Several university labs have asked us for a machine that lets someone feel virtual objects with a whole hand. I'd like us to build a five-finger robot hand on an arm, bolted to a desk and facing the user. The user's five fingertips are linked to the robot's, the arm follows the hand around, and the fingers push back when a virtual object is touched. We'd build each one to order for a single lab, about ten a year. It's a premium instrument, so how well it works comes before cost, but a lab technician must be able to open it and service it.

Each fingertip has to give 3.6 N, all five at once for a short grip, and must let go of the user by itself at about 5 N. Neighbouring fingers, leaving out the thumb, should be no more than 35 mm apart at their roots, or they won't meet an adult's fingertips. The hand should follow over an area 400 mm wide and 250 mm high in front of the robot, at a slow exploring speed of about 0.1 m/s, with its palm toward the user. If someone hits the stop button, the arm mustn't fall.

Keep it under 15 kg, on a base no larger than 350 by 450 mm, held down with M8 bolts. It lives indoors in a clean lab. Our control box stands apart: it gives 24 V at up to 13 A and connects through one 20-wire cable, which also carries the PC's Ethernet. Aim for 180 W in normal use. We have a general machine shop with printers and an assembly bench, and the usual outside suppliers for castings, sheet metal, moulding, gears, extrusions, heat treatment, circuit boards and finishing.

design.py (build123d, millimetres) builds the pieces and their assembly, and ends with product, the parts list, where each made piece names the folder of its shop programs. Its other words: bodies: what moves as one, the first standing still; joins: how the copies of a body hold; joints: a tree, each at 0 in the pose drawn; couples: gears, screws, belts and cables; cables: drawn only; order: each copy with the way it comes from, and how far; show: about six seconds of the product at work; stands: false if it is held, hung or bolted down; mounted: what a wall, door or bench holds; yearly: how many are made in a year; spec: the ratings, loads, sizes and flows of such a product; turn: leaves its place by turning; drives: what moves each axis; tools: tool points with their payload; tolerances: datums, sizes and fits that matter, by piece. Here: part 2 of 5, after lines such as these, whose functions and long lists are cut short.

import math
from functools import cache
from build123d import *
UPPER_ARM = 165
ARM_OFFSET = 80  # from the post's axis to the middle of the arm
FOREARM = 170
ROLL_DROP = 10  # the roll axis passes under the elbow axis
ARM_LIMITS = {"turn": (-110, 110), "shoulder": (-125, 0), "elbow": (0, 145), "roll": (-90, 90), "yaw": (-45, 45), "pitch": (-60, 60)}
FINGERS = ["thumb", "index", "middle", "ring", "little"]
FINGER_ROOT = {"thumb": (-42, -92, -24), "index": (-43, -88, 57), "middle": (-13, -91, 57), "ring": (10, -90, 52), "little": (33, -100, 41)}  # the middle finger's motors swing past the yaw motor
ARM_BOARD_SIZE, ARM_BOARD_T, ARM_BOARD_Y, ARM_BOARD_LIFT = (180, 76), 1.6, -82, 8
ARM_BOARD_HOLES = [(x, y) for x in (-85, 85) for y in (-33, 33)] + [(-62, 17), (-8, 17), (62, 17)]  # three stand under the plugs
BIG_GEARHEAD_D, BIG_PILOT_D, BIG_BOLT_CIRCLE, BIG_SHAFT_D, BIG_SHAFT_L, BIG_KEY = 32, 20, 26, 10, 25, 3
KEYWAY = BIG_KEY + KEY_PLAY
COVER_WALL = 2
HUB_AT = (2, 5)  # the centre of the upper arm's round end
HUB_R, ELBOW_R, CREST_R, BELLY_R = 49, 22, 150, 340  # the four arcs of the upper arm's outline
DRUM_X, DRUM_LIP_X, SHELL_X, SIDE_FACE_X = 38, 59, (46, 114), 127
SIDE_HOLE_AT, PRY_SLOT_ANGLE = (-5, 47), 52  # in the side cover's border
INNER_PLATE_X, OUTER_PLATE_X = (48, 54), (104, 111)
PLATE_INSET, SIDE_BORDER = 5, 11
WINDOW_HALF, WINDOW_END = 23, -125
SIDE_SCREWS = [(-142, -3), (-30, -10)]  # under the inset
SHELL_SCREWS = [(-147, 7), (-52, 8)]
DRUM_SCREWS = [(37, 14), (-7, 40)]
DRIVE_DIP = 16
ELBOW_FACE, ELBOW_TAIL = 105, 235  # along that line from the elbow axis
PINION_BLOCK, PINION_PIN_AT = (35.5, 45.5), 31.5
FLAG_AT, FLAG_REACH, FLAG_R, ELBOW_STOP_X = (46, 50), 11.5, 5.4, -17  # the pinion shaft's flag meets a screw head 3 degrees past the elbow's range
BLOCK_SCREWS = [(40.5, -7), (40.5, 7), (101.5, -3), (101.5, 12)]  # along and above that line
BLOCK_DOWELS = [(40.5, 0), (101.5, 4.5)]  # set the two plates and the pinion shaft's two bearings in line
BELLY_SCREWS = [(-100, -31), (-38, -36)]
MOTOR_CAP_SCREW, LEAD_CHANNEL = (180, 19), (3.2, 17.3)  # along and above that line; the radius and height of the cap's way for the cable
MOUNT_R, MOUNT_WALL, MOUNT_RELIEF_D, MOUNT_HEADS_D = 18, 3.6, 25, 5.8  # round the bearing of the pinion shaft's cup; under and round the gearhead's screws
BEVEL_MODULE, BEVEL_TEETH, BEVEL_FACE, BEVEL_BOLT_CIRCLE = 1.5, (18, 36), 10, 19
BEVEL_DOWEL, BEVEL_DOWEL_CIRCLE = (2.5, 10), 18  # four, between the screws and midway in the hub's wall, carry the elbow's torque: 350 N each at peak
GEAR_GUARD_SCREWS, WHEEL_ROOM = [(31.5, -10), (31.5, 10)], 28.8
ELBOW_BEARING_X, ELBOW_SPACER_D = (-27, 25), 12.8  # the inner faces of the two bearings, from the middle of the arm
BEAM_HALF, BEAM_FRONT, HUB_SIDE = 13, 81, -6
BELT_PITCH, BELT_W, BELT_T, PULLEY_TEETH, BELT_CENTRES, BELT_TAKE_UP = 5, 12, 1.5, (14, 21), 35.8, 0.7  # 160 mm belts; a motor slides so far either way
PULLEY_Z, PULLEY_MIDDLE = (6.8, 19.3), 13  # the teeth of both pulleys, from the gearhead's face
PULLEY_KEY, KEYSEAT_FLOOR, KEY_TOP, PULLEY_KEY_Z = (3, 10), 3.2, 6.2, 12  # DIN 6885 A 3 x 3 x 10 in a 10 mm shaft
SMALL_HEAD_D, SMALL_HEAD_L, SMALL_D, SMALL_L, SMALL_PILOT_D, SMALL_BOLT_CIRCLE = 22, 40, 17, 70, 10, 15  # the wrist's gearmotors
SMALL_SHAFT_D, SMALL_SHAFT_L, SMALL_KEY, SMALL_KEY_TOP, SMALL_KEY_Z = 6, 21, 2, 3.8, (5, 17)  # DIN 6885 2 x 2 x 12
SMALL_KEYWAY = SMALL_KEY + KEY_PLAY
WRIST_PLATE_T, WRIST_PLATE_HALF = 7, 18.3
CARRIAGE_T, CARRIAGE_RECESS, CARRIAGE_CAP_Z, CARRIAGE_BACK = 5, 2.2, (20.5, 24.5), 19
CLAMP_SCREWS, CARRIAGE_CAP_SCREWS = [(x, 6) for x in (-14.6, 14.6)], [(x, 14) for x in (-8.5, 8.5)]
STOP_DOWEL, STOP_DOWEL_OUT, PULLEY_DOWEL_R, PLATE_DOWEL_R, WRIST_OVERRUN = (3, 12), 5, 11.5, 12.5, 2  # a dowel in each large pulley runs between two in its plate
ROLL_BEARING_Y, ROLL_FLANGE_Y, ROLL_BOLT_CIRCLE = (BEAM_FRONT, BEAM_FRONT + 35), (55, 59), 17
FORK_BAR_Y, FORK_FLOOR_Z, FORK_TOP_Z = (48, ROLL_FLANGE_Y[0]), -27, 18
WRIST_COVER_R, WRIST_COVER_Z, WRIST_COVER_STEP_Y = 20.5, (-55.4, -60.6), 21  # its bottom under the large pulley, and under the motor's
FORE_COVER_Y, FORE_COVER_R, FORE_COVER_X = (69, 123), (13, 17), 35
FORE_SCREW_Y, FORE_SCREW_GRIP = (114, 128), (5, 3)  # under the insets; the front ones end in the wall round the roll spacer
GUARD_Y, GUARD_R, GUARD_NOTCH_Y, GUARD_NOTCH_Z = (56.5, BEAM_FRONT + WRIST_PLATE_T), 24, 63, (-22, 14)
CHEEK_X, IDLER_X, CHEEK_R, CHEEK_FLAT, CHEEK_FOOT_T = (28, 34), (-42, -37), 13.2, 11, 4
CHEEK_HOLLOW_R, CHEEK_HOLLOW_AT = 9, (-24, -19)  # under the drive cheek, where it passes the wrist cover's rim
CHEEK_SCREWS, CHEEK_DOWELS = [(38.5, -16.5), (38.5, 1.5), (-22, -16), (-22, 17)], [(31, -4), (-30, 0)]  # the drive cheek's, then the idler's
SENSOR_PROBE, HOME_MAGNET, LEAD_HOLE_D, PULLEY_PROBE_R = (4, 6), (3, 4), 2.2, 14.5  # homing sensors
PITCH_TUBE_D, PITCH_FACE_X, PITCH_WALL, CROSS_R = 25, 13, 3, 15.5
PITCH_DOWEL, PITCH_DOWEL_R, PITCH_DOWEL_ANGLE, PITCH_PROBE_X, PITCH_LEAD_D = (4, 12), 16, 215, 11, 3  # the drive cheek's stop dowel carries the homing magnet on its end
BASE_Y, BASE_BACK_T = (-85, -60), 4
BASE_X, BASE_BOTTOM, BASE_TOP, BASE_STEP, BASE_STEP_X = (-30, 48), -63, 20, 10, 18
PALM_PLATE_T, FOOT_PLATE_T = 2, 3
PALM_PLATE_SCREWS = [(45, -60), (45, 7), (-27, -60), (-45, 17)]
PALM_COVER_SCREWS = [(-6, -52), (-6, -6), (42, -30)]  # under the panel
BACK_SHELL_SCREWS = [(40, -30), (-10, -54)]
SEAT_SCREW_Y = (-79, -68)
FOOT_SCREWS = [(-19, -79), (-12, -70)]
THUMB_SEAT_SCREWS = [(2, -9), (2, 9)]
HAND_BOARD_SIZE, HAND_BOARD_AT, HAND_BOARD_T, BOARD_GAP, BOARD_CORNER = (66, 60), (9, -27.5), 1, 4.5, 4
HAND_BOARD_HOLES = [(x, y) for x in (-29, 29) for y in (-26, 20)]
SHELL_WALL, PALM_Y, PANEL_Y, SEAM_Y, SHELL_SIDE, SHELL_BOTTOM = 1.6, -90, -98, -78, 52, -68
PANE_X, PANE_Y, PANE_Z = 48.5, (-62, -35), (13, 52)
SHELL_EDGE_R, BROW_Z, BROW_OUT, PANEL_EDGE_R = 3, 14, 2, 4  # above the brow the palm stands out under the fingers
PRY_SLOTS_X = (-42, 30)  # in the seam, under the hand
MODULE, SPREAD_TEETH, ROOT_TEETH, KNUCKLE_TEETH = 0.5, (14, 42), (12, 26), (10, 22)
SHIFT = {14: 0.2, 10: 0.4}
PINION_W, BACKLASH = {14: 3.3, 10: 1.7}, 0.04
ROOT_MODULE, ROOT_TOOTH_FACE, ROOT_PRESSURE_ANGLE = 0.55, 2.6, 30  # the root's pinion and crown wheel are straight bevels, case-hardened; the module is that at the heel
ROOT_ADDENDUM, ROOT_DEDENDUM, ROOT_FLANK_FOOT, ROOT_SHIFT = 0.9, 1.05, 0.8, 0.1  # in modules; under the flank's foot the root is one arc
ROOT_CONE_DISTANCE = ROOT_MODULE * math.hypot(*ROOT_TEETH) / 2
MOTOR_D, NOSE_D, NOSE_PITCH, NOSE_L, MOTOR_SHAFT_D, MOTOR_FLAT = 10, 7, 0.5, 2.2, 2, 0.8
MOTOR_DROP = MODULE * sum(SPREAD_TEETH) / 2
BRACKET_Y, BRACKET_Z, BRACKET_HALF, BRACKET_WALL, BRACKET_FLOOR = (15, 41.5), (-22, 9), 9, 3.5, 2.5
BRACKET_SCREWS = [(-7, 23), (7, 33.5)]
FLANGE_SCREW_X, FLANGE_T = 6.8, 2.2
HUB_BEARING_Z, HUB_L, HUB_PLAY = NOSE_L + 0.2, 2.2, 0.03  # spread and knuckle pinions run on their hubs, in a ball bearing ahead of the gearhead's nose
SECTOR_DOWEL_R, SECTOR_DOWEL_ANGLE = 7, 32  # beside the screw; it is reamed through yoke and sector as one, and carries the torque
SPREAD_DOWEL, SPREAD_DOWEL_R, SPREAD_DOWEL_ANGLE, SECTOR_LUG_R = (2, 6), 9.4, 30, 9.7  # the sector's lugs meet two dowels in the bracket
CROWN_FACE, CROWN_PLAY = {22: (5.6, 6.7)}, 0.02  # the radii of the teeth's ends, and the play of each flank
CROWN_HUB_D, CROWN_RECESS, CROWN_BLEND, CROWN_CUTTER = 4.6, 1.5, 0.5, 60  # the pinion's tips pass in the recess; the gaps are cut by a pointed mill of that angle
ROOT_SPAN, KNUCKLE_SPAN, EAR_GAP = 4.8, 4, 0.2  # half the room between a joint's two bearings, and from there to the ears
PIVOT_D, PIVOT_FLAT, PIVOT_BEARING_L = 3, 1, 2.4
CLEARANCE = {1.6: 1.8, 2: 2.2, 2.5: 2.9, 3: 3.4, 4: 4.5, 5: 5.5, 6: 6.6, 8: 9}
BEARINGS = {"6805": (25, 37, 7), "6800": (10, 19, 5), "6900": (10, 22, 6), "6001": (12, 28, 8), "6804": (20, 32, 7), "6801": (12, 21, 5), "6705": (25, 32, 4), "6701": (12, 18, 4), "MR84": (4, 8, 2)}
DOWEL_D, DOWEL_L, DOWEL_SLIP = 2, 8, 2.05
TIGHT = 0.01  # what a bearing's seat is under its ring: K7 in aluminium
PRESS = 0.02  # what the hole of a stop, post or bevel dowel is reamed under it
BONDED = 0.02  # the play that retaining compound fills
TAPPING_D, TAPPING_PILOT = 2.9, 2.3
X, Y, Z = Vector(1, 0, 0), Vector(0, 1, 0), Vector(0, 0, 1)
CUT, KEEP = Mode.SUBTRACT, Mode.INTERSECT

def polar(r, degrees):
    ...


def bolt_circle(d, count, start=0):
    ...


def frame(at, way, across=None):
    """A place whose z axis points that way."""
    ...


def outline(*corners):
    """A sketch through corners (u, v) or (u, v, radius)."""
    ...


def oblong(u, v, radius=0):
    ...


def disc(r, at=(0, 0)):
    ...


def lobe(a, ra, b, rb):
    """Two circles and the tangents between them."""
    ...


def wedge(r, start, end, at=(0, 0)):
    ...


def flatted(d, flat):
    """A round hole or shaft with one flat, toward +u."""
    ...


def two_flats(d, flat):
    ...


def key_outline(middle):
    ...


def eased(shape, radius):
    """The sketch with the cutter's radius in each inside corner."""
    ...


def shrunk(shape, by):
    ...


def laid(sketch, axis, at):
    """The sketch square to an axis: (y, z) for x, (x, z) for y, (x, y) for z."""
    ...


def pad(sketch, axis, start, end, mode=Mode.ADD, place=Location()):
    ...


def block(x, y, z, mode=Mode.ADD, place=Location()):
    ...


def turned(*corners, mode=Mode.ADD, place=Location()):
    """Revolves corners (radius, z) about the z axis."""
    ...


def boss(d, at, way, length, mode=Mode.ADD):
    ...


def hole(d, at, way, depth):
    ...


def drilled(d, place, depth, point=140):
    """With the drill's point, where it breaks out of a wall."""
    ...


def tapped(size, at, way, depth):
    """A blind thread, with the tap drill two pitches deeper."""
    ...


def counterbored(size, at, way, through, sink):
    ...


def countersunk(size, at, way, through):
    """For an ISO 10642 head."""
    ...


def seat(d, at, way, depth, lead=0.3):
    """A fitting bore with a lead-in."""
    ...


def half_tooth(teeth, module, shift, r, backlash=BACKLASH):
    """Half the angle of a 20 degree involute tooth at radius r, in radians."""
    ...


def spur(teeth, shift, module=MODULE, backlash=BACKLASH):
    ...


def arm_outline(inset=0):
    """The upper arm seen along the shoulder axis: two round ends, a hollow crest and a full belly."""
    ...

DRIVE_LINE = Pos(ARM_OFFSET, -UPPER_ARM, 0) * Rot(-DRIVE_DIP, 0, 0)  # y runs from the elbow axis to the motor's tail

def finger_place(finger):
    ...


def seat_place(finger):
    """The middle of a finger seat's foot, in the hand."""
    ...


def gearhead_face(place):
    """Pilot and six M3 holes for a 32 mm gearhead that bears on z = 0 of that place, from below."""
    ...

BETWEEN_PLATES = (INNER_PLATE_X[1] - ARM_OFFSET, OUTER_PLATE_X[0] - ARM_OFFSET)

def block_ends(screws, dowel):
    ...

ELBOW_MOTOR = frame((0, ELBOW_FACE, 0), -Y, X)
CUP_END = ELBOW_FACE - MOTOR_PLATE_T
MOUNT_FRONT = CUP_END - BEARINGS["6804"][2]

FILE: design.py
def make_elbow_motor_mount():
    """Holds the gearhead, and ahead of its screws the pinion shaft's second bearing, so that the gearhead carries torque only."""
    sink = ELBOW_FACE - MOUNT_WALL - MOUNT_FRONT
    with BuildPart() as part:
        pad(eased(oblong(BETWEEN_PLATES, (-7, MOUNT_R)) + (disc(MOUNT_R) & oblong(BETWEEN_PLATES, (-20, 0))), 3.2), "y", MOUNT_FRONT, ELBOW_FACE)
        gearhead_face(ELBOW_MOTOR)
        seat(BEARINGS["6804"][1] - TIGHT, (0, MOUNT_FRONT, 0), Y, BEARINGS["6804"][2])
        hole(MOUNT_RELIEF_D, (0, MOUNT_FRONT, 0), Y, sink)
        for x, z in bolt_circle(BIG_BOLT_CIRCLE, 6):
            hole(MOUNT_HEADS_D, (x, MOUNT_FRONT, z), Y, sink)
        block_ends(BLOCK_SCREWS[2:], BLOCK_DOWELS[1])
    return part.part


def make_plate_tie():
    length = BETWEEN_PLATES[1] - BETWEEN_PLATES[0]
    with BuildPart() as part:
        boss(8, (0, 0, 0), Z, length)
        tapped(3, (0, 0, 0), Z, 6)
        tapped(3, (0, 0, length), -Z, 6)
    return part.part


BEVEL_RATIO, WHEEL_TURN = BEVEL_TEETH[1] / BEVEL_TEETH[0], 180 / BEVEL_TEETH[1] - DRIVE_DIP
FLAG_ANGLE = 180 + BEVEL_RATIO * sum(ARM_LIMITS["elbow"]) / 2


def make_pinion_shaft():
    """Along the drive line, from the elbow axis. It runs in one bearing behind the pinion, and in one round its cup."""
    tip, front, collar, end = 19, PINION_BLOCK[0], PINION_BLOCK[0] + BEARINGS["6001"][2], CUP_END
    journal, cup = BEARINGS["6001"][0] / 2, (BEARINGS["6804"][0] - BONDED) / 2
    with BuildPart() as part:
        turned((0, tip), (4.5, tip), (5, tip + 0.5), (5, front + 0.2), (journal - 0.4, front + 0.2), (journal, front + 0.6), (journal, collar), (8, collar), (8, FLAG_AT[0]), (cup, FLAG_AT[0]),
               (cup, end - 0.5), (cup - 0.5, end), (0, end))
        pad(eased(disc(cup) + lobe((0, 0), FLAG_R, polar(FLAG_REACH, FLAG_ANGLE), FLAG_R), 3.2), "z", *FLAG_AT)
        seat(BIG_SHAFT_D + 0.02, (0, 0, end), -Z, 19)
        hole(9.5, (0, 0, end), -Z, 46)
        pad(lobe((0, end - 17), KEYWAY / 2, (0, end + 2), KEYWAY / 2), "x", 0, cup + 1, CUT)
        hole(4, (-6, 0, PINION_PIN_AT), X, 12)
    return part.part


def make_gear_guard():
    """Shuts the bevel pinion and its mesh off from the elbow's opening. The wheel runs in through a slot that no finger enters."""
    end = PINION_BLOCK[0]
    with BuildPart() as part:
        turned((0, 15), (11.3, 15), (17.3, 25.5), (17.3, end), (0, end), place=frame((0, 0, 0), Y))
        for along, above in GEAR_GUARD_SCREWS:
            boss(7.5, (BETWEEN_PLATES[0], along, above), X, 20)
            hole(TAPPING_PILOT, (BETWEEN_PLATES[0], along, above), X, 8)
        turned((0, 14), (9.5, 14), (9.5, 15), (15.8, 26), (15.8, end), (0, end), mode=CUT, place=frame((0, 0, 0), Y))
        pad(disc(WHEEL_ROOM), "x", BETWEEN_PLATES[0], HUB_SIDE + 0.8, CUT)
    return part.part


def drum_lip(play):
    """The corner of the upper arm's crest that belongs to the drum."""
    with BuildPart() as lip:
        pad(arm_outline(-play) - arm_outline(COVER_WALL + play), "x", SHELL_X[0] - 1, DRUM_LIP_X + play)
        pad(outline((DRUM_X, -46 - play), (SHELL_X[0] + 2 + play, -46 - play), (DRUM_LIP_X + play, -4 - play), (DRUM_LIP_X + play, 60), (DRUM_X, 60)), "z", 15, 60, KEEP)
    return lip.part


def make_shoulder_drum():
    """The navy drum that shows beside and behind the grey shell."""
    inner, step = HUB_R - COVER_WALL - 0.5, SHELL_X[0] - 0.3
    with BuildPart() as part:
        pad(disc(inner, HUB_AT), "x", SHELL_X[0] - 1, SHELL_X[1] - 0.3)
        pad(disc(HUB_R, HUB_AT) & wedge(70, 50, 68, HUB_AT), "x", SHELL_X[0] - 1, SHELL_X[1] - 0.3)  # a rib, flush with the shell
        pad(disc(inner - COVER_WALL, HUB_AT), "x", 0, SHELL_X[1], CUT)
        pad(wedge(70, -48, 122, HUB_AT), "x", 0, SHELL_X[1], KEEP)
        turned((0, DRUM_X), (HUB_R, DRUM_X, 4), (HUB_R, step), (inner - 1, step), (inner - 1, INNER_PLATE_X[0]), (0, INNER_PLATE_X[0]), place=frame((0, *HUB_AT), X))
        add(drum_lip(0))
        pad(disc(33), "x", DRUM_X, INNER_PLATE_X[0], CUT)
        for y, z in DRUM_SCREWS:
            counterbored(3, (DRUM_X, y, z), X, 10, 7)
    return part.part


def belly_cut(play):
    """The part of the upper arm's skin that belongs to the belly cover."""
    return outline((-125 - play, -20), (-125 - play, -80), polar(90, -50 + play), polar(25, -50 + play))


def make_upper_arm_shell():
    inside, outside = SHELL_X
    with BuildPart() as part:
        pad(arm_outline(), "x", inside, outside)
        pad(arm_outline(COVER_WALL), "x", inside + COVER_WALL, outside, CUT)
        pad(disc(HUB_R - COVER_WALL - 0.2, HUB_AT), "x", inside, inside + COVER_WALL, CUT)
        pad(wedge(70, -60, 92, HUB_AT), "x", inside, outside, CUT)
        add(drum_lip(0.3), mode=CUT)
        pad(wedge(70, 60, 118, HUB_AT), "x", outside - 7, outside, CUT)
        pad(belly_cut(0.3), "x", inside + COVER_WALL, outside, CUT)
        pad(outline((ARM_OFFSET - WINDOW_HALF, -200), (ARM_OFFSET + WINDOW_HALF, -200), (ARM_OFFSET + WINDOW_HALF, WINDOW_END + 6, 1), (ARM_OFFSET - WINDOW_HALF, WINDOW_END, 10)), "z", 0, 40, CUT)
        block((ARM_OFFSET - WINDOW_HALF, ARM_OFFSET + WINDOW_HALF), (-200, -150), (-40, 1), CUT)
        hole(BEARINGS["6900"][1] + 4, (inside, -UPPER_ARM, 0), X, COVER_WALL)  # room round the bearing, for the press and the circlip pliers
        for y, z in SHELL_SCREWS:
            hole(CLEARANCE[3], (inside, y, z), X, COVER_WALL)
    return part.part


KEEL_END, KEEL_Z, KEEL_R, CAP_MOUTH = -194, -36, 10, 182


def make_belly_cover():
    """Closes the upper arm from below, round the elbow drive, and runs out in a keel under the elbow."""
    trough = lambda inset: oblong((-20 + inset, 20 - inset), (-20 + inset, 30), 13 - inset)
    with BuildPart() as part:
        pad(arm_outline(), "x", SHELL_X[0] + COVER_WALL + 0.3, SHELL_X[1])
        pad(trough(0), "y", MOUNT_FRONT - 4, CAP_MOUTH - 0.3, place=DRIVE_LINE)
        pad(arm_outline(COVER_WALL), "x", *SHELL_X, CUT)
        pad(belly_cut(0), "x", *SHELL_X, KEEP)
        with BuildPart(mode=Mode.PRIVATE) as keel:
            pad(oblong((ARM_OFFSET - KEEL_R, ARM_OFFSET + KEEL_R), (KEEL_Z - KEEL_R, KEEL_Z + KEEL_R), KEEL_R - 2), "y", KEEL_END, -80)
            pad(arm_outline(-0.3), "x", *SHELL_X, CUT)
            pad(outline((-124, KEEL_Z - 7), (-80, KEEL_Z - 7), (-80, KEEL_Z - 2), (-124, KEEL_Z + 6)), "x", ARM_OFFSET - KEEL_R + 1.5, ARM_OFFSET + KEEL_R - 1.5)
        add(keel.part)
        for y, z in BELLY_SCREWS:
            pad(lobe((y, z), 3.5, (y, z - 8), 2), "x", OUTER_PLATE_X[0] - 10, OUTER_PLATE_X[0])
            hole(TAPPING_PILOT, (OUTER_PLATE_X[0], y, z), -X, 9)
        pad(trough(1.6), "y", MOUNT_FRONT - 2, CAP_MOUTH + 40, CUT, DRIVE_LINE)
        hole(2 * KEEL_R - 4, (ARM_OFFSET, KEEL_END, KEEL_Z), Y, 57)
        pad(outline((KEEL_END - 1, KEEL_Z + 6), (KEEL_END + 11, KEEL_Z + 1), (KEEL_END + 15, KEEL_Z - KEEL_R - 1), (KEEL_END - 1, KEEL_Z - KEEL_R - 1)), "x", *SHELL_X, CUT)  # its mouth clears the roll motor
        hole(5, (ARM_OFFSET, KEEL_END, KEEL_Z + 2), Y, 120)  # lets the powder out
    return part.part


def make_elbow_motor_cap():
    """Along the drive line. The cable runs in under its ridge to the plugs of brake and encoder, and a lug holds it to the outer plate."""
    (along, above), (r, height), plate, axis = MOTOR_CAP_SCREW, LEAD_CHANNEL, BETWEEN_PLATES[1], frame((0, 0, 0), Y)
    with BuildPart() as part:
        turned((0, CAP_MOUTH), (17.5, CAP_MOUTH), (17.5, ELBOW_TAIL, 6), (0, ELBOW_TAIL), place=axis)
        pad(lobe((0, 0), r + 1.6, (0, height), r + 1.6), "y", CAP_MOUTH, ELBOW_TAIL - 10)
        pad(outline((CAP_MOUTH, -20), (ELBOW_TAIL, -20), (ELBOW_TAIL, 17.6), (ELBOW_TAIL - 12, 17.6), (ELBOW_TAIL - 28, 23), (CAP_MOUTH, 23)), "x", -20, 20, KEEP)
        pad(lobe((along, above), 3, (along + 9, above - 9), 4), "x", 10, 17.5)
        boss(7, (plate, along, above), -X, 10)
        turned((0, along - 4), (15.3, along - 4), (15.3, ELBOW_TAIL - 2, 4), (0, ELBOW_TAIL - 2), mode=CUT, place=axis)
        with BuildPart(mode=CUT):
            pad(lobe((0, 0), r, (0, height), r), "y", CAP_MOUTH, ELBOW_TAIL - 12)
            pad(outline((CAP_MOUTH, 0), (ELBOW_TAIL - 12, 0), (ELBOW_TAIL - 12, 15.7), (ELBOW_TAIL - 28, 21.2), (CAP_MOUTH, 21.2)), "x", -20, 20, KEEP)
        hole(TAPPING_PILOT, (plate, along, above), -X, 9)
    return part.part


def make_side_cover():
    rim, face = SHELL_X[1], SIDE_FACE_X
    with BuildPart() as part:
        loft([laid(arm_outline(inset), "x", x) for inset, x in ((0, rim), (0, rim + 4), (SIDE_BORDER - 2, face))], ruled=True)
        loft([laid(arm_outline(inset), "x", x) for inset, x in ((COVER_WALL, rim), (COVER_WALL, rim + 3), (SIDE_BORDER - 1.5, face - 3))], ruled=True, mode=CUT)
        pad(arm_outline(SIDE_BORDER), "x", face - 1, face, CUT)
        for y, z in SIDE_SCREWS:
            boss(10, (OUTER_PLATE_X[1], y, z), X, face - 2 - OUTER_PLATE_X[1])
            counterbored(3, (face, y, z), -X, 20, face - OUTER_PLATE_X[1] - 3)
        pad(Pos(HUB_AT) * Rot(0, 0, PRY_SLOT_ANGLE) * oblong((HUB_R - SIDE_BORDER + 0.4, HUB_R - SIDE_BORDER + 1.6), (-4, 4), 0.5), "x", face - 6, face, CUT)  # pry slot
        hole(2.5, (face, *SIDE_HOLE_AT), -X, 10)
    return part.part


def make_side_inset():
    with BuildPart() as part:
        pad(arm_outline(SIDE_BORDER + 0.2), "x", SIDE_FACE_X - 1, SIDE_FACE_X + 0.8)
        chamfer(part.faces().sort_by(Axis.X)[-1].edges(), 0.6)
    return part.part


ELBOW_ENDS = (ELBOW_BEARING_X[0] - BEARINGS["6900"][2], ELBOW_BEARING_X[1] + BEARINGS["6900"][2])


def make_elbow_shaft():
    left, right = ELBOW_ENDS
    with BuildPart() as part:
        turned((0, left - 2.5), (4.6, left - 2.5), (5, left - 2.1), (5, left - 1.1), (4.8, left - 1.1), (4.8, left), (5, left), (5, right), (6.4, right), (6.4, right + 2), (0, right + 2))  # groove for DIN 471 10
        block((4.3, 6), (-5, 5), (0, 8), CUT)
    return part.part


def make_elbow_spacer():
    """One on each side of the forearm's hub and wheel. They set the bevels' mesh, and hand its thrust to the bearings."""
    with BuildPart() as part:
        boss(ELBOW_SPACER_D, (0, 0, 0), Z, ELBOW_BEARING_X[1] - BEAM_HALF)
        seat(10.05, (0, 0, ELBOW_BEARING_X[1] - BEAM_HALF), -Z, ELBOW_BEARING_X[1] - BEAM_HALF)
    return part.part


# ================================================================ forearm, from the wrist centre; the elbow lies toward +y
ROLL_STAGE = frame((0, BEAM_FRONT, 0), -Y, -X)  # a belt stage: z from its plate's face toward the pulleys, y toward the motor
ELBOW_SET_X, SPACER_SCREW_Y = 4, ROLL_BEARING_Y[0] + 16
GUARD_SCREWS = [(BEAM_FRONT + WRIST_PLATE_T / 2, z) for z in (-22, 4)]  # on each side; the upper one lies under the forearm's cover


def stop_dowels(joint):
    """Where the two dowels of a belt stage's plate stand, which the dowel in its large pulley meets."""
    apart = math.degrees(math.acos((PULLEY_DOWEL_R**2 + PLATE_DOWEL_R**2 - STOP_DOWEL[0] ** 2) / (2 * PULLEY_DOWEL_R * PLATE_DOWEL_R)))
    return [polar(PLATE_DOWEL_R, -90 + side * (ARM_LIMITS[joint][1] + WRIST_OVERRUN + apart)) for side in (-1, 1)]


def belt_stage_holes(joint, place):
    """Slots for the gearhead and its carriage's screws, and holes for the stop dowels and the homing sensor's lead."""
    for (x, y), d in [((0, 0), SMALL_HEAD_D + 0.4), *[(at, CLEARANCE[3]) for at in CLAMP_SCREWS]]:
        pad(lobe((x, BELT_CENTRES + y - BELT_TAKE_UP), d / 2, (x, BELT_CENTRES + y + BELT_TAKE_UP), d / 2), "z", -WRIST_PLATE_T, 0, CUT, place)
    for at in stop_dowels(joint):
        pad(disc((STOP_DOWEL[0] - PRESS) / 2, at), "z", -WRIST_PLATE_T, 0, CUT, place)
        drilled(STOP_DOWEL[0] - 0.2, place * frame((*at, 0), -Z), WRIST_PLATE_T + 1.1)
    pad(disc(LEAD_HOLE_D / 2, (0, PULLEY_PROBE_R)), "z", -WRIST_PLATE_T - 5, 0, CUT, place)


def carriage_outline(front):
    h = WRIST_PLATE_HALF
    return outline((-h, front, 3), (h, front, 3), (h, 10, 3), (11, CARRIAGE_BACK, 3), (-11, CARRIAGE_BACK, 3), (-h, 10, 3))


def make_motor_carriage():
    """Holds a belt stage's gearmotor, and slides with it to tension the belt. Its post stands behind the small pulley."""
    with BuildPart() as part:
        pad(carriage_outline(-12), "z", 0, CARRIAGE_CAP_Z[0])
        block((-20, 20), (-20, 10), (CARRIAGE_T, CARRIAGE_CAP_Z[0]), CUT)
        hole(26, (0, 0, CARRIAGE_T), Z, CARRIAGE_CAP_Z[0])
        hole(20, (0, 0, CARRIAGE_T), -Z, CARRIAGE_RECESS)
        hole(SMALL_PILOT_D + 0.05, (0, 0, 0), Z, CARRIAGE_T)
        for x, y in bolt_circle(SMALL_BOLT_CIRCLE, 6):
            hole(CLEARANCE[2], (x, y, 0), Z, CARRIAGE_T)
        for x, y in CLAMP_SCREWS:
            hole(3, (x, y, 0), Z, CARRIAGE_T)
        for x, y in CARRIAGE_CAP_SCREWS:
            tapped(3, (x, y, CARRIAGE_CAP_Z[0]), -Z, 7)
    return part.part


def make_carriage_cap():
    """Carries the bearing that holds the small pulley's hub beyond the belt."""
    low, high = CARRIAGE_CAP_Z
    with BuildPart() as part:
        pad(outline((-9, -11.5, 9), (9, -11.5, 9), (15.5, 13.5, 3), (11, CARRIAGE_BACK, 3), (-11, CARRIAGE_BACK, 3), (-15.5, 13.5, 3)), "z", low, high)
        seat(BEARINGS["6701"][1] - TIGHT, (0, 0, high), -Z, high - low)
        for x, y in CARRIAGE_CAP_SCREWS:
            counterbored(3, (x, y, high), -Z, high - low, 1.8)
    return part.part


FRAME_FOOT_Z = -BELT_CENTRES - 15


def make_forearm_frame():
    h, front, plate = BEAM_HALF, BEAM_FRONT, BEAM_FRONT + WRIST_PLATE_T
    bearing = BEARINGS["6800"]
    with BuildPart() as part:
        with BuildSketch(mode=Mode.PRIVATE) as side:
            add(outline((front, h), (front, FRAME_FOOT_Z), (plate, FRAME_FOOT_Z), (plate, -h, 4.5), (FOREARM - 22, -h, 20), (FOREARM + 5, -2), (FOREARM, h)))
            add(disc(h, (FOREARM, ROLL_DROP)))
        pad(eased(side.sketch, 4.5), "x", -h, h)
        block((-WRIST_PLATE_HALF, WRIST_PLATE_HALF), (front, plate), (FRAME_FOOT_Z, h))
        pad(disc(WHEEL_ROOM + 1, (FOREARM, ROLL_DROP)), "x", -h, HUB_SIDE, CUT)  # room for the bevel wheel
        seat(10.02, (HUB_SIDE, FOREARM, ROLL_DROP), X, 20)
        for y, z in bolt_circle(BEVEL_BOLT_CIRCLE, 4, 45):
            tapped(3, (HUB_SIDE, FOREARM + y, ROLL_DROP + z), X, 7)
        for y, z in bolt_circle(BEVEL_DOWEL_CIRCLE, 4):
            hole(BEVEL_DOWEL[0] - PRESS, (HUB_SIDE, FOREARM + y, ROLL_DROP + z), X, BEVEL_DOWEL[1] / 2 + 0.3)
        hole(4, (ELBOW_SET_X, FOREARM, ROLL_DROP), Z, h)
        seat(bearing[1] - TIGHT, (0, front, 0), Y, ROLL_BEARING_Y[1] + bearing[2] - front)
        hole(17.2, (0, ROLL_BEARING_Y[1] + bearing[2], 0), Y, 3.5)  # room for the lugs of a DIN 471 10 circlip
        hole(3, (0, SPACER_SCREW_Y, 0), Z, h)
        belt_stage_holes("roll", ROLL_STAGE)
        for x, y, z in [(WRIST_PLATE_HALF, *at) for at in GUARD_SCREWS] + [(h, y, 0) for y in FORE_SCREW_Y]:
            for side in (-1, 1):
                tapped(3, (side * x, y, z), -side * X, 6.5)
    return part.part


def make_roll_shaft():
    """Along the roll axis, from the wrist centre."""
    (front, back), collar, groove = ROLL_FLANGE_Y, BEAM_FRONT - PULLEY_Z[1], ROLL_BEARING_Y[1] + BEARINGS["6800"][2]
    with BuildPart() as part:
        turned((0, front - 3), (4.6, front - 3), (4.98, front - 2.6), (4.98, front), (12, front), (12, back), (6.5, back), (6.5, collar), (5, collar), (5, groove), (4.8, groove), (4.8, groove + 1.1),
               (5, groove + 1.1), (5, groove + 2.1), (4.6, groove + 2.5), (0, groove + 2.5))  # groove for DIN 471 10
        for x, y in bolt_circle(ROLL_BOLT_CIRCLE, 4, 45):
            hole(3, (x, y, front), Z, back - front)
        pad(key_outline(BEAM_FRONT - PULLEY_KEY_Z), "x", KEYSEAT_FLOOR, KEY_TOP, CUT)
    return part.part


def make_roll_spacer():
    length = ROLL_BEARING_Y[1] - ROLL_BEARING_Y[0] - BEARINGS["6800"][2]
    with BuildPart() as part:
        turned((8, 0), (9.47, 0), (9.47, length), (8, length))
    return part.part


def make_belt_guard():
    front, back = GUARD_Y
    shape = lambda inset: lobe((0, 0), GUARD_R - inset, (0, -BELT_CENTRES), GUARD_R - inset)
    with BuildPart() as part:
        loft([laid(shape(inset), "y", y) for inset, y in ((0, front), (0, BEAM_FRONT), (2.5, back))], ruled=True)
        pad(shape(1.6), "y", front, BEAM_FRONT + 0.5, CUT)
        pad(oblong((-WRIST_PLATE_HALF, WRIST_PLATE_HALF), (FRAME_FOOT_Z - 0.3, BEAM_HALF + 0.3)), "y", BEAM_FRONT, back, CUT)
        pad(shape(4.5) - oblong((-GUARD_R, GUARD_R), (FRAME_FOOT_Z - 2, BEAM_HALF + 2)), "y", BEAM_FRONT, back - 1.6, CUT)
        pad(oblong((front - 5, GUARD_NOTCH_Y), GUARD_NOTCH_Z, 1.5), "x", -GUARD_R, GUARD_R, CUT)
        for y, z in GUARD_SCREWS:
            for side in (-1, 1):
                block(sorted((side * (WRIST_PLATE_HALF + 0.5), side * (GUARD_R - 1.5))), (BEAM_FRONT - 1, BEAM_FRONT + 0.5), (z - 3.5, z + 3.5))  # a wall behind the head's recess
                counterbored(3, (side * GUARD_R, y, z), -side * X, 10, GUARD_R - WRIST_PLATE_HALF - 3)
    return part.part


def fore_outline(inset):
    return lobe((FORE_COVER_Y[0], 0), FORE_COVER_R[0] - inset, (FORE_COVER_Y[1], 0), FORE_COVER_R[1] - inset)

def make_forearm_cover():
    rim, face, nose = BEAM_HALF + 0.3, FORE_COVER_X, FORE_COVER_Y[0] - FORE_COVER_R[0]
    with BuildPart() as part:
        loft([laid(fore_outline(inset), "x", x) for inset, x in ((0, rim), (0, face - 7), (5, face))], ruled=True)
        loft([laid(fore_outline(inset), "x", x) for inset, x in ((1.6, rim), (1.6, face - 8), (5.6, face - 2.6))], ruled=True, mode=CUT)
        block((0, GUARD_R + 0.3), (40, GUARD_Y[1] + 0.3), (-20, 20), CUT)
        pad(fore_outline(6), "x", face - 1, face, CUT)
        pad(outline((rim, nose - 1), (face, nose - 1), (face, nose + 5.5), (face - 7, nose + 0.5), (rim, nose + 0.5)), "z", -0.3, 0.3, CUT)  # seam
        for y, grip in zip(FORE_SCREW_Y, FORE_SCREW_GRIP):
            boss(9, (BEAM_HALF, y, 0), X, face - 2 - BEAM_HALF)
            counterbored(3, (face, y, 0), -X, 25, face - BEAM_HALF - grip)
    return part.part


def make_forearm_inset():
    with BuildPart() as part:
        pad(fore_outline(6.2), "x", FORE_COVER_X - 1, FORE_COVER_X + 0.6)
        chamfer(part.faces().sort_by(Axis.X)[-1].edges(), 0.5)
    return part.part


# ================================================================ wrist, from its centre
FORK_UNDER_Z = FORK_FLOOR_Z - WRIST_PLATE_T
YAW_STAGE = frame((0, 0, FORK_UNDER_Z), -Z, -X)
TOP_ARM_SCREWS = [(x, FORK_BAR_Y[0] + 3) for x in (-9, 9)]
TOP_ARM_DOWELS = [(x, sum(FORK_BAR_Y) / 2) for x in (-3, 3)]
FORK_SCREW_SINK = 2.4
WRIST_COVER_SCREW, FORK_FOOT_Z = (sum(FORK_BAR_Y) / 2, -22), -18


def fork_plan(half, back=FORK_BAR_Y[1]):
    with BuildSketch() as sketch:
        add(disc(half))
        add(oblong((-half, half), (0, back)))
    return sketch.sketch


def make_wrist_fork():
    inner, outer = FORK_BAR_Y
    with BuildPart() as part:
        pad(fork_plan(WRIST_PLATE_HALF), "z", FORK_UNDER_Z, FORK_FLOOR_Z)
        block((-BEAM_HALF, BEAM_HALF), FORK_BAR_Y, (FORK_FLOOR_Z, FORK_TOP_Z))
        block((-WRIST_PLATE_HALF, WRIST_PLATE_HALF), FORK_BAR_Y, (FORK_FLOOR_Z, FORK_FOOT_Z))
        seat(BEARINGS["6800"][1] - TIGHT, (0, 0, FORK_FLOOR_Z), -Z, BEARINGS["6800"][2])
        hole(15.5, (0, 0, FORK_FLOOR_Z), -Z, WRIST_PLATE_T)
        belt_stage_holes("yaw", YAW_STAGE)
        seat(10, (0, outer, 0), -Y, outer - inner)
        for x, z in bolt_circle(ROLL_BOLT_CIRCLE, 4, 45):
            counterbored(3, (x, inner, z), Y, outer - inner, FORK_SCREW_SINK)
        for x, y in TOP_ARM_SCREWS:
            tapped(3, (x, y, FORK_TOP_Z), -Z, 6)
        for x, y in TOP_ARM_DOWELS:
            hole(DOWEL_D, (x, y, FORK_TOP_Z), -Z, 5)
        for side in (-1, 1):
            tapped(3, (side * WRIST_PLATE_HALF, *WRIST_COVER_SCREW), -side * X, 7)
    return part.part


def make_wrist_top_arm():
    top = FORK_TOP_Z + 14
    with BuildPart() as part:
        pad(fork_plan(BEAM_HALF), "z", FORK_TOP_Z, top)
        block((-20, 20), (-20, 13), (FORK_TOP_Z + WRIST_PLATE_T, top), CUT)
        seat(BEARINGS["6800"][1] - TIGHT, (0, 0, FORK_TOP_Z), Z, BEARINGS["6800"][2])
        hole(15.5, (0, 0, FORK_TOP_Z), Z, WRIST_PLATE_T)
        hole(SMALL_D + 2, (0, BELT_CENTRES, FORK_TOP_Z), Z, 14)
        for x, y in TOP_ARM_SCREWS:
            counterbored(3, (x, y, top), -Z, 14, 8.5)
        for x, y in TOP_ARM_DOWELS:
            hole(DOWEL_SLIP, (x, y, FORK_TOP_Z), Z, 5)
        hole(4, (-BEAM_HALF, BELT_CENTRES + 2, top - 6), X, 2 * BEAM_HALF)  # cable tie
    return part.part


def wrist_cover_body(inset):
    r = WRIST_COVER_R - inset
    with BuildPart() as body:
        for plan, bottom in zip((fork_plan(r, 60), oblong((-r, r), (WRIST_COVER_STEP_Y + inset, 60), 6 - inset)), WRIST_COVER_Z):
            with BuildPart() as tray:
                pad(plan, "z", bottom + inset, 0)
                fillet(tray.faces().sort_by(Axis.Z)[0].edges(), 3.5 - inset)
    return body.part


def make_wrist_cover():
    back, low, rim = FORK_BAR_Y[0] - 0.3, WRIST_COVER_Z[1] - 1, FORK_FLOOR_Z + 1
    with BuildPart() as part:
        add(wrist_cover_body(0))
        add(wrist_cover_body(1.6), mode=CUT)
        pad(outline((-25, low), (back, low), (back, FORK_UNDER_Z), (FORK_BAR_Y[1], rim - 2), (FORK_BAR_Y[1], FORK_FOOT_Z, 2), (WRIST_COVER_STEP_Y + 8, FORK_FOOT_Z, 3),
                    (WRIST_COVER_STEP_Y + 3, rim, 3), (-25, rim)), "x", -25, 25, KEEP)
        for side in (-1, 1):
            for y, z in (WRIST_COVER_SCREW, (8, FORK_FLOOR_Z - WRIST_PLATE_T / 2)):  # pads that bear on the fork
                boss(6.4, (side * WRIST_PLATE_HALF, y, z), side * X, 1)
            hole(CLEARANCE[3], (0, *WRIST_COVER_SCREW), side * X, 25)
    return part.part


def make_wrist_cross():
    r, top, end = BEARINGS["6800"][0] / 2 - 0.01, FORK_TOP_Z + BEARINGS["6800"][2], FORK_UNDER_Z - PULLEY_Z[1]
    with BuildPart() as part:
        turned((0, end), (r - 0.4, end), (r, end + 0.4), (r, FORK_FLOOR_Z), (6.4, FORK_FLOOR_Z), (6.4, -24), (CROSS_R, -19.5), (CROSS_R, 16.5), (6.4, 16.5), (6.4, FORK_TOP_Z),
               (r, FORK_TOP_Z), (r, top - 0.4), (r - 0.4, top), (0, top))
        hole(PITCH_TUBE_D + 0.04, (-CROSS_R, 0, 0), X, 2 * CROSS_R)
        hole(SENSOR_PROBE[0] + 0.05, (PITCH_PROBE_X, 0, -PITCH_DOWEL_R), X, 5)
        hole(PITCH_LEAD_D, (CROSS_R, 0, -PITCH_DOWEL_R), -X, 2 * CROSS_R)
        hole(3, (0, 0, 0), -Y, CROSS_R)
        pad(key_outline(FORK_UNDER_Z - PULLEY_KEY_Z), "x", KEYSEAT_FLOOR, KEY_TOP, CUT)
    return part.part


def make_pitch_tube():
    """Along the pitch axis. Its collar bears on the cross, and has the two lugs that stop the drive cheek's dowel. The cross's set screw clocks it."""
    r, rear, front = (PITCH_TUBE_D + TIGHT) / 2, IDLER_X[0], CHEEK_X[0] - 1
    swing = ARM_LIMITS["pitch"][1] + WRIST_OVERRUN
    with BuildSketch(mode=Mode.PRIVATE) as collar:
        for side in (-1, 1):
            add(Rot(0, 0, PITCH_DOWEL_ANGLE + side * swing) * oblong((10, PITCH_DOWEL_R + 1.5), sorted((side * PITCH_DOWEL[0] / 2, side * 7))))
        add(disc(CHEEK_R) & oblong((-20, r), (-20, 20)))
    with BuildPart() as part:
        turned((0, rear), (r - 0.3, rear), (r, rear + 0.3), (r, CROSS_R), (0, CROSS_R))
        pad(eased(collar.sketch, 1.6), "z", CROSS_R, front)
        hole(SMALL_HEAD_D + 0.2, (0, 0, rear), Z, PITCH_FACE_X - rear)
        hole(SMALL_PILOT_D + 0.05, (0, 0, 0), Z, front)
        seat(BEARINGS["6801"][1] - TIGHT, (0, 0, front), -Z, BEARINGS["6801"][2])
        hole(19.2, (0, 0, front), -Z, front - PITCH_FACE_X - PITCH_WALL)
        for x, y in bolt_circle(SMALL_BOLT_CIRCLE, 6):
            hole(CLEARANCE[2], (x, y, PITCH_FACE_X), Z, PITCH_WALL)
        hole(3.1, (0, 0, 0), -X, r)
    return part.part


def cheek(x, r, foot_x, foot_z, screws, dowel):
    """An arm from the pitch axis to the hand. Its foot has a dowel, and two screws that go in from behind the hand."""
    face, (low, high) = BASE_Y[1], foot_z
    with BuildSketch() as sketch:
        add(outline((face, low), (face + CHEEK_FOOT_T, low), (-30, -CHEEK_R), (0, -CHEEK_R), (0, CHEEK_R), (-30, CHEEK_R), (face + CHEEK_FOOT_T, high), (face, high)))
        add(disc(r))
        add(lobe((-46, -2), 6, (-27, 0), 5.5), mode=CUT)
    pad(eased(sketch.sketch, 5.5) if r > CHEEK_R else sketch.sketch, "x", *x)
    block(foot_x, (face, face + CHEEK_FOOT_T), foot_z)
    for u, v in screws:
        hole(CLEARANCE[3], (u, face, v), Y, CHEEK_FOOT_T)
    hole(DOWEL_D, (dowel[0], face, dowel[1]), Y, 5)


PITCH_DOWEL_AT, JOURNAL_X = polar(PITCH_DOWEL_R, PITCH_DOWEL_ANGLE), PITCH_FACE_X + PITCH_WALL + 2.5


def make_drive_cheek():
    inside, outside = CHEEK_X
    with BuildPart() as part:
        cheek(CHEEK_X, CHEEK_R, (outside, 42.5), (-20, BASE_STEP), CHEEK_SCREWS[:2], CHEEK_DOWELS[0])
        block((0, 40), (CHEEK_FLAT, 20), (-20, 20), CUT)
        pad(disc(CHEEK_HOLLOW_R, CHEEK_HOLLOW_AT), "x", inside, outside, CUT)
        boss(14.4, (inside, 0, 0), -X, 1)
        boss(BEARINGS["6801"][0] - 0.02, (inside, 0, 0), -X, inside - JOURNAL_X)
        seat(SMALL_SHAFT_D + 0.02, (JOURNAL_X, 0, 0), X, outside)
        block((JOURNAL_X, outside), (-SMALL_KEYWAY / 2, SMALL_KEYWAY / 2), (0, SMALL_KEY_TOP + 0.2), CUT)  # DIN 6885
        hole(3, (sum(CHEEK_X) / 2, 0, 0), -Z, 15)
        hole(PITCH_DOWEL[0] - PRESS, (inside, *PITCH_DOWEL_AT), X, outside - inside)
    return part.part


def make_idler_cheek():
    bearing = BEARINGS["6705"]
    with BuildPart() as part:
        cheek(IDLER_X, 18.5, (IDLER_X[1], -18), (-19.5, BASE_TOP), CHEEK_SCREWS[2:], CHEEK_DOWELS[1])
        seat(bearing[1] - TIGHT, (IDLER_X[1], 0, 0), -X, bearing[2])
        hole(29.5, (IDLER_X[1], 0, 0), -X, 6)
    return part.part


def make_wrist_cap():
    """Leaves a rim of the drive cheek in view."""
    with BuildPart() as part:
        pad(disc(CHEEK_R - 1), "x", CHEEK_X[1], CHEEK_X[1] + 2)
        block((0, 40), (CHEEK_FLAT - 1, 20), (-20, 20), CUT)
        chamfer(part.faces().sort_by(Axis.X)[-1].edges(), 1)
    return part.part


# ================================================================ hand, from the wrist centre; the palm faces -y
def base_outline():
    left, right = BASE_X
    return outline((left, BASE_BOTTOM, 2), (right, BASE_BOTTOM, 2), (right, BASE_STEP, 2), (BASE_STEP_X, BASE_STEP), (BASE_STEP_X, BASE_TOP), (-49, BASE_TOP, 2), (-39, -13, 4.5), (left, -20, 4.5))


def board_posts():
    return [(HAND_BOARD_AT[0] + u, HAND_BOARD_AT[1] + v) for u, v in HAND_BOARD_HOLES]


def make_hand_base():
    front, back = BASE_Y
    floor = back - BASE_BACK_T
    with BuildPart() as part:
        pad(base_outline(), "y", front, back)
        pad(outline((-26, -59, 4.5), (44, -59, 4.5), (44, 4.5, 4.5), (15, 4.5, 2), (15, 14, 4.5), (-36, 14, 4.5), (-36, -11.5, 4.5), (-26, -17, 4.5)), "y", front, floor, CUT)
        pad(outline((-14, -46, 4.5), (27, -46, 4.5), (27, 3, 4.5), (13, 3), (13, 9, 4.5), (-14, 9, 6)), "y", floor, back, CUT)  # takes the motor board's plugs and tall parts
        pad(lobe((-74, -44), 3.5, (-74, -8), 3.5), "x", 40, BASE_X[1], CUT)
        for x, z in PALM_PLATE_SCREWS:
            tapped(2, (x, front, z), Y, 5)
        for x, z in board_posts():
            hole(2.5, (x, floor, z), Y, BASE_BACK_T)
        for x, z in BACK_SHELL_SCREWS:
            hole(3, (x, floor, z), Y, BASE_BACK_T)
        for x, z in CHEEK_SCREWS:
            tapped(3, (x, back, z), -Y, 5) if z > BASE_STEP else hole(3, (x, floor, z), Y, BASE_BACK_T)
        for x, z in CHEEK_DOWELS:
            hole(DOWEL_SLIP, (x, floor, z), Y, BASE_BACK_T)
        for finger in FINGERS[1:]:
            for y in SEAT_SCREW_Y:
                at = (seat_place(finger) * Pos(0, y)).position
                tapped(3, at, -Z, 7) if finger == "index" else hole(3, at, -Z, 7)
        for x, y in FOOT_SCREWS:
            hole(3, (x, y, BASE_BOTTOM), Z, 5)
    return part.part


def make_palm_plate():
    with BuildPart() as part:
        pad(base_outline(), "y", BASE_Y[0] - PALM_PLATE_T, BASE_Y[0])
        for x, z in PALM_PLATE_SCREWS:
            countersunk(2, (x, BASE_Y[0] - PALM_PLATE_T, z), Y, PALM_PLATE_T)
        for x, z in PALM_COVER_SCREWS:
            hole(2, (x, BASE_Y[0], z), -Y, PALM_PLATE_T)
    return part.part


def thumb_seat_screws():
    return [tuple((seat_place("thumb") * Pos(u, v)).position)[:2] for u, v in THUMB_SEAT_SCREWS]


def make_foot_plate():
    with BuildPart() as part:
        pad(outline((-6, BASE_Y[0], 2), (-6, BASE_Y[1] - 2, 2), (-30, BASE_Y[1] - 2, 6), (-48, -46, 3), (-62, -56, 3), (-46, BASE_Y[0], 3)), "z", BASE_BOTTOM - FOOT_PLATE_T, BASE_BOTTOM)
        for x, y in FOOT_SCREWS + thumb_seat_screws():
            countersunk(3, (x, y, BASE_BOTTOM - FOOT_PLATE_T), Z, FOOT_PLATE_T)
    return part.part


def finger_seat(finger):
    """A wedge that gives one finger its height and lean, from the middle of its foot."""
    bracket = seat_place(finger).inverse() * finger_place(finger) * Pos(0, 0, BRACKET_Z[0])
    down = bracket.position - (bracket * Pos(Z)).position
    with BuildPart() as part:
        if finger == "thumb":
            block((-7, 9), (-14, 14), (0, 30))
        else:
            block((-BRACKET_HALF, BRACKET_HALF), (BASE_Y[0], FINGER_ROOT[finger][1] + BRACKET_Y[1]), (0, 20))
        block((-60, 60), (-60, 90), (0, 40), CUT, bracket)
        for x, y in BRACKET_SCREWS:
            tapped(2, (bracket * Pos(x, y)).position, down, 4.3)
        if finger == "thumb":
            for u, v in THUMB_SEAT_SCREWS:
                tapped(3, (u, v, 0), Z, 6)
        else:
            for y in SEAT_SCREW_Y:
                counterbored(3, (0, y, 20), -Z, 20, 17)
    return part.part


def make_thumb_seat():
    return finger_seat("thumb")


def make_index_seat():
    return finger_seat("index")


def make_middle_seat():
    return finger_seat("middle")


def make_ring_seat():
    return finger_seat("ring")


def make_little_seat():
    return finger_seat("little")


def panel_outline(inset):
    return shrunk(outline((-18, -66, 5), (58, -66, 34), (58, 6, 34), (-18, 6, 9)), inset)


@cache
def hand_body(inset):
    """The outer form of the hand's shell, or the room inside it."""
    front = outline((-69, SHELL_BOTTOM, 10.5), (SHELL_SIDE, SHELL_BOTTOM, 4), (SHELL_SIDE, 57, 12), (5, 68, 60), (-58, 70, 8), (-53, 16, 20), (-44, -8, 8), (-69, -34, 10))
    brow = [(PALM_Y - BROW_OUT - 2, 72), (PALM_Y - BROW_OUT, BROW_Z, 6), (PALM_Y, BROW_Z - 4, 6)]
    side = outline((PALM_Y, -80), (-50.5, -80), (-33, -35, 10), (-31, 8, 10), (-15.5, 24, 10), (-15.5, 72, 16), *brow)
    plan = outline((-80, -110), (60, -110), (60, -37), (8, -14.5, 40), (-80, -14.5))
    round_edges = lambda edges: fillet(edges, SHELL_EDGE_R - inset)
    with BuildPart() as body:
        pad(shrunk(front, inset), "y", -100, 0)
        pad(shrunk(plan, inset), "z", -80, 80, KEEP)
        round_edges([e for e in body.edges(Select.NEW) if e.center().Y > -50])
        pad(shrunk(side, inset), "x", -90, 70, KEEP)
        round_edges([e for e in body.edges(Select.NEW) if e.center().Y < SEAM_Y and e.center().X > SHELL_SIDE - 3])
        pad(shrunk(oblong((PANE_Y[0] - 1, 10), (PANE_Z[0] - 1, 90), 2), -inset), "x", PANE_X - inset, 70, CUT)
        pad(panel_outline(inset), "y", PALM_Y + inset, -61 - inset)
    return body.part


def thumb_pod(inset):
    """Encloses the thumb's motors and the back end of its bracket, in the thumb's own axes."""
    with BuildPart() as body:
        pad(lobe((0, 0), 7.5 - inset, (0, -MOTOR_DROP), 7.5 - inset), "y", BRACKET_Y[1], 74 - inset)
        fillet(body.faces().sort_by(Axis.Y)[-1].edges(), 4 - inset)
        pad(oblong((-11 + inset, 11 - inset), (BRACKET_Z[0] + inset - 2, BRACKET_Z[1] + 2 - inset), 2.2 - inset), "y", 36 - 2 * inset, BRACKET_Y[1] + 3.5 - inset)
    return body.part


@cache
def hand_shell():
    with BuildPart() as shell:
        add(hand_body(0))
        add(hand_body(SHELL_WALL), mode=CUT)
        pad(outline((-70, -100), (47, -100), (47, -71), (24, -52), (-70, -44)), "z", 53, 90, CUT)  # the finger roots stand open
        pad(outline((-100, 27), (SEAM_Y, 27), (SEAM_Y, 43), (SEAM_Y + 5, 60), (-100, 60)), "x", 20, 60, CUT)
        for finger in FINGERS[1:4]:
            pad(disc(12), "y", -12, 6, CUT, finger_place(finger))
        pad(lobe((0, 0), 12, (0, -MOTOR_DROP + 3), 11), "y", 0, 16, CUT, finger_place("little"))
        with Locations(FINGER_ROOT["thumb"]):
            Sphere(16, mode=CUT)
        block((-11.5, 11.5), (0, BRACKET_Y[1] + 30), (BRACKET_Z[0] - 2.5, BRACKET_Z[1] + 2.5), CUT, finger_place("thumb"))
        pad(outline((-80, -37), (-40, -37), (-34, -12, 4), (-42, -3), (-80, -3)), "y", -100, SEAM_Y, CUT)  # the thumb swings here
        block((-80, -50), (SEAM_Y, -44), (-58, -22), CUT)
        for x in PRY_SLOTS_X:
            pad(lobe((x - 4, SEAM_Y), 1.2, (x + 4, SEAM_Y), 1.2), "z", SHELL_BOTTOM, SHELL_BOTTOM + SHELL_WALL, CUT)
    return shell.part


def make_palm_cover():
    with BuildPart() as part:
        add(hand_shell())
        block((-90, 70), (-110, SEAM_Y - 0.1), (-80, 80), KEEP)
        block((-38, 16), (PALM_Y - 1, BASE_Y[0] - PALM_PLATE_T), (15, 19))  # bears on the palm plate
        for x, z in PALM_COVER_SCREWS:
            boss(6, (x, PALM_Y, z), Y, BASE_Y[0] - PALM_PLATE_T - PALM_Y)
            hole(2.6, (x, PALM_Y, z), Y, 4)
    return part.part


def pane_outline(inset):
    (front, back), (low, high) = PANE_Y, PANE_Z
    return shrunk(outline((front, low, 2), (back, low, 2), (back, high, 7), (front, high, 2)), inset)


def make_back_shell():
    (x, z), (u, v), face = *BACK_SHELL_SCREWS, BASE_Y[1]
    with BuildPart() as part:
        add(hand_shell())
        pad(outline((-50, -59, 6), (49, -59, 6), (49, -22, 4), (44, -16, 4), (44, 10, 4), (37, 16, 4), (37, 48, 6), (-50, 48, 6), (-43, -18, 6), (-50, -26, 6)), "y", -52, 0, CUT)  # the wrist swings in here
        for lug in (lobe((x, z), 4.5, (SHELL_SIDE + 6, z), 8), lobe((u, v), 4.5, (u, SHELL_BOTTOM - 6), 8)):
            pad(lug & oblong((-80, SHELL_SIDE - 0.5), (SHELL_BOTTOM + 0.5, 0)), "y", face, face + 3)
        block((-90, 70), (SEAM_Y + 0.1, 0), (-80, 80), KEEP)
        for x, z in BACK_SHELL_SCREWS:
            hole(CLEARANCE[3], (x, face, z), Y, 3)
        pad(pane_outline(1.5), "x", 40, 60, CUT)
    return part.part


def make_side_pane():
    with BuildPart() as part:
        pad(pane_outline(0), "x", PANE_X, PANE_X + 1.2)
        fillet(part.faces().sort_by(Axis.X)[-1].edges(), 0.8)
    return part.part


def make_palm_panel():
    with BuildPart() as part:
        pad(panel_outline(0), "y", PANEL_Y, PALM_Y)
        fillet(part.faces().sort_by(Axis.Y)[0].edges(), PANEL_EDGE_R)
        pad(panel_outline(3), "y", PANEL_Y + 2, PALM_Y, CUT)
    return part.part


def make_thumb_cover():
    with BuildPart() as part:
        add(thumb_pod(0))
        add(thumb_pod(1.5), mode=CUT)
        block((-12, 12), (30, BRACKET_Y[1] + 4), (BRACKET_Z[0] - 3, BRACKET_Z[0] + 0.3), CUT)
        block((-4, 4), (36, BRACKET_Y[1] + 2.5), (BRACKET_Z[1], BRACKET_Z[1] + 1))
        pad(lobe((48.5, -MOTOR_DROP / 2), 3, (56, -MOTOR_DROP / 2), 3), "x", 0, 12, CUT)  # for the leads
    return part.part


def circuit_board(size, holes, screw, thickness):
    with BuildPart() as part:
        pad(oblong(*[(-s / 2, s / 2) for s in size], BOARD_CORNER), "z", 0, thickness)
        for x, y in holes:
            hole(screw + 0.2, (x, y, 0), Z, thickness)
    return part.part


def make_motor_board():
    return circuit_board(HAND_BOARD_SIZE, HAND_BOARD_HOLES, 2.5, HAND_BOARD_T)


def make_interface_board():
    return circuit_board(HAND_BOARD_SIZE, HAND_BOARD_HOLES, 2.5, HAND_BOARD_T)


def make_force_board():
    return circuit_board(HAND_BOARD_SIZE, HAND_BOARD_HOLES, 2.5, HAND_BOARD_T)


def make_arm_board():
    return circuit_board(ARM_BOARD_SIZE, ARM_BOARD_HOLES, 3, ARM_BOARD_T)


# ================================================================ finger: z along it, y toward the back of the hand
# Each axis has a stop a little past both ends of its range, and is homed against one of them.
SPREAD_DOWELS = [polar(SPREAD_DOWEL_R, -90 + side * SPREAD_DOWEL_ANGLE) for side in (-1, 1)]
SECTOR_DOWEL_AT = polar(SECTOR_DOWEL_R, -90 - SECTOR_DOWEL_ANGLE)


def make_finger_bracket():
    (front, back), (low, high), h = BRACKET_Y, BRACKET_Z, BRACKET_HALF
    with BuildPart() as part:
        pad(outline((-h, low), (h, low), (h, high - 4), (h - 4, high), (4 - h, high), (-h, high - 4)), "y", front, back)
        pad(oblong((front + BRACKET_WALL, back - BRACKET_WALL), (low + BRACKET_FLOOR, high - 1.4), 1.6), "x", -h, h, CUT)
        for x in ((-h, -4.5), (4.5, h)):  # lets a driver reach the foot screws
            block(x, (front + BRACKET_WALL, back - BRACKET_WALL), (0, high), CUT)
        hole(15 - TIGHT, (0, front, 0), Y, back - front)
        hole(MOTOR_D + 0.1, (0, front, -MOTOR_DROP), Y, back - front)
        for side in (-1, 1):
            hole(1.6, (side * FLANGE_SCREW_X, front, -MOTOR_DROP), Y, BRACKET_WALL)
        for x, y in BRACKET_SCREWS:
            hole(CLEARANCE[2], (x, y, low), Z, BRACKET_FLOOR)
        for x, z in SPREAD_DOWELS:
            hole(SPREAD_DOWEL[0], (x, front, z), Y, BRACKET_WALL)
    return part.part


def make_motor_flange():
    """From the bracket's face. Its spigot reaches back into the bracket, and takes the gearhead's nose."""
    with BuildPart() as part:
        for side in (-1, 1):
            pad(lobe((0, 0), MOTOR_D / 2, (side * FLANGE_SCREW_X, 0), 2), "z", 0, FLANGE_T)
        boss(MOTOR_D, (0, 0, 0), -Z, NOSE_L)
        hole(NOSE_D, (0, 0, -NOSE_L), Z, NOSE_L + FLANGE_T)  # M7 x 0.5
        hole(BEARINGS["MR84"][1] + BONDED, (0, 0, HUB_BEARING_Z - NOSE_L), Z, FLANGE_T)
        for side in (-1, 1):
            hole(CLEARANCE[1.6], (side * FLANGE_SCREW_X, 0, 0), Z, FLANGE_T)
    return part.part


def pinion(teeth, hub):
    r = (BEARINGS["MR84"][0] - HUB_PLAY) / 2
    with BuildPart() as part:
        pad(spur(teeth, SHIFT[teeth]), "z", 0, PINION_W[teeth])
        turned((0, 0), (r, 0), (r, 0.3 - hub), (r - 0.3, -hub), (0, -hub))
        pad(flatted(MOTOR_SHAFT_D + 0.02, MOTOR_FLAT + 0.01), "z", -hub, PINION_W[teeth], CUT)
    return part.part


def make_spread_pinion():
    return pinion(SPREAD_TEETH[0], HUB_L)


def make_knuckle_pinion():
    return pinion(KNUCKLE_TEETH[0], HUB_L)


def crown_depths(small):
    """How far a crown wheel's tips and the floor of its recess lie from the axis of its pinion."""
    return MODULE * (small / 2 + SHIFT[small] - 0.9), MODULE * (small / 2 + SHIFT[small] + 1.25)


def crown_gap(pair):
    """The V that the pinion rolls in, as sections (radius, depth, slope of its flanks). Toward the middle the flanks are no steeper than the cutter's"""
    small, teeth = pair
    (inner, outer), base, reach = CROWN_FACE[teeth], MODULE * small / 2 * math.cos(math.radians(20)), MODULE * (small / 2 + SHIFT[small] + 1)
    sections = []
    for r in (inner - 0.1 + (outer - inner + 0.2) * k / 4 for k in range(5)):
        rolling = r * small / teeth
        flank = max(math.acos(base / rolling), math.radians(CROWN_CUTTER / 2))
        leaves = math.acos(rolling * math.cos(flank) / reach) - flank  # where the pinion's tip leaves the flank
        half = reach * math.sin(leaves) - rolling * (leaves - half_tooth(small, MODULE, SHIFT[small], reach)) + CROWN_PLAY
        sections.append((r, reach * math.cos(leaves) + half / math.tan(flank), math.tan(flank)))
    return sections


def crown_wheel(pair, span):
    """A face gear, with a hub that spaces the joint's two bearings. The pinion's axis lies along +x, in a gap."""
    small, teeth = pair
    (inner, rim), (tip, floor), hub = CROWN_FACE[teeth], crown_depths(small), CROWN_HUB_D / 2
    with BuildPart(mode=Mode.PRIVATE) as gap:
        loft([laid(outline((0, -depth), ((depth - tip + 0.1) * slope, 0.1 - tip), (-(depth - tip + 0.1) * slope, 0.1 - tip)), "x", r) for r, depth, slope in crown_gap(pair)], ruled=True)
    with BuildPart() as part:
        turned((0, -span), (rim, -span), (rim, -tip), (inner, -tip), (inner, -floor), (inner - CROWN_RECESS, -floor, CROWN_BLEND), (inner - CROWN_RECESS, -tip), (hub, -tip), (hub, span), (0, span))
        with PolarLocations(0, teeth):
            add(gap.part, mode=CUT)
        pad(two_flats(PIVOT_D + BONDED, PIVOT_FLAT + BONDED / 2), "z", -span, span, CUT)
    return part.part


def make_knuckle_crown_wheel():
    return crown_wheel(KNUCKLE_TEETH, KNUCKLE_SPAN)


def root_cone(teeth):
    """A root bevel's pitch angle in radians, and its profile shift. Its cones meet at the origin, and its teeth lie toward -z."""
    small, large = ROOT_TEETH
    return (math.atan2(small, large), ROOT_SHIFT) if teeth == small else (math.atan2(large, small), -ROOT_SHIFT)


def root_heel(teeth, height):
    """The point (radius, z) of the back cone at that height of the tooth, in modules."""
    cone, shift = root_cone(teeth)
    out = ROOT_MODULE * (height + shift)
    return ROOT_CONE_DISTANCE * math.sin(cone) + out * math.cos(cone), out * math.sin(cone) - ROOT_CONE_DISTANCE * math.cos(cone)
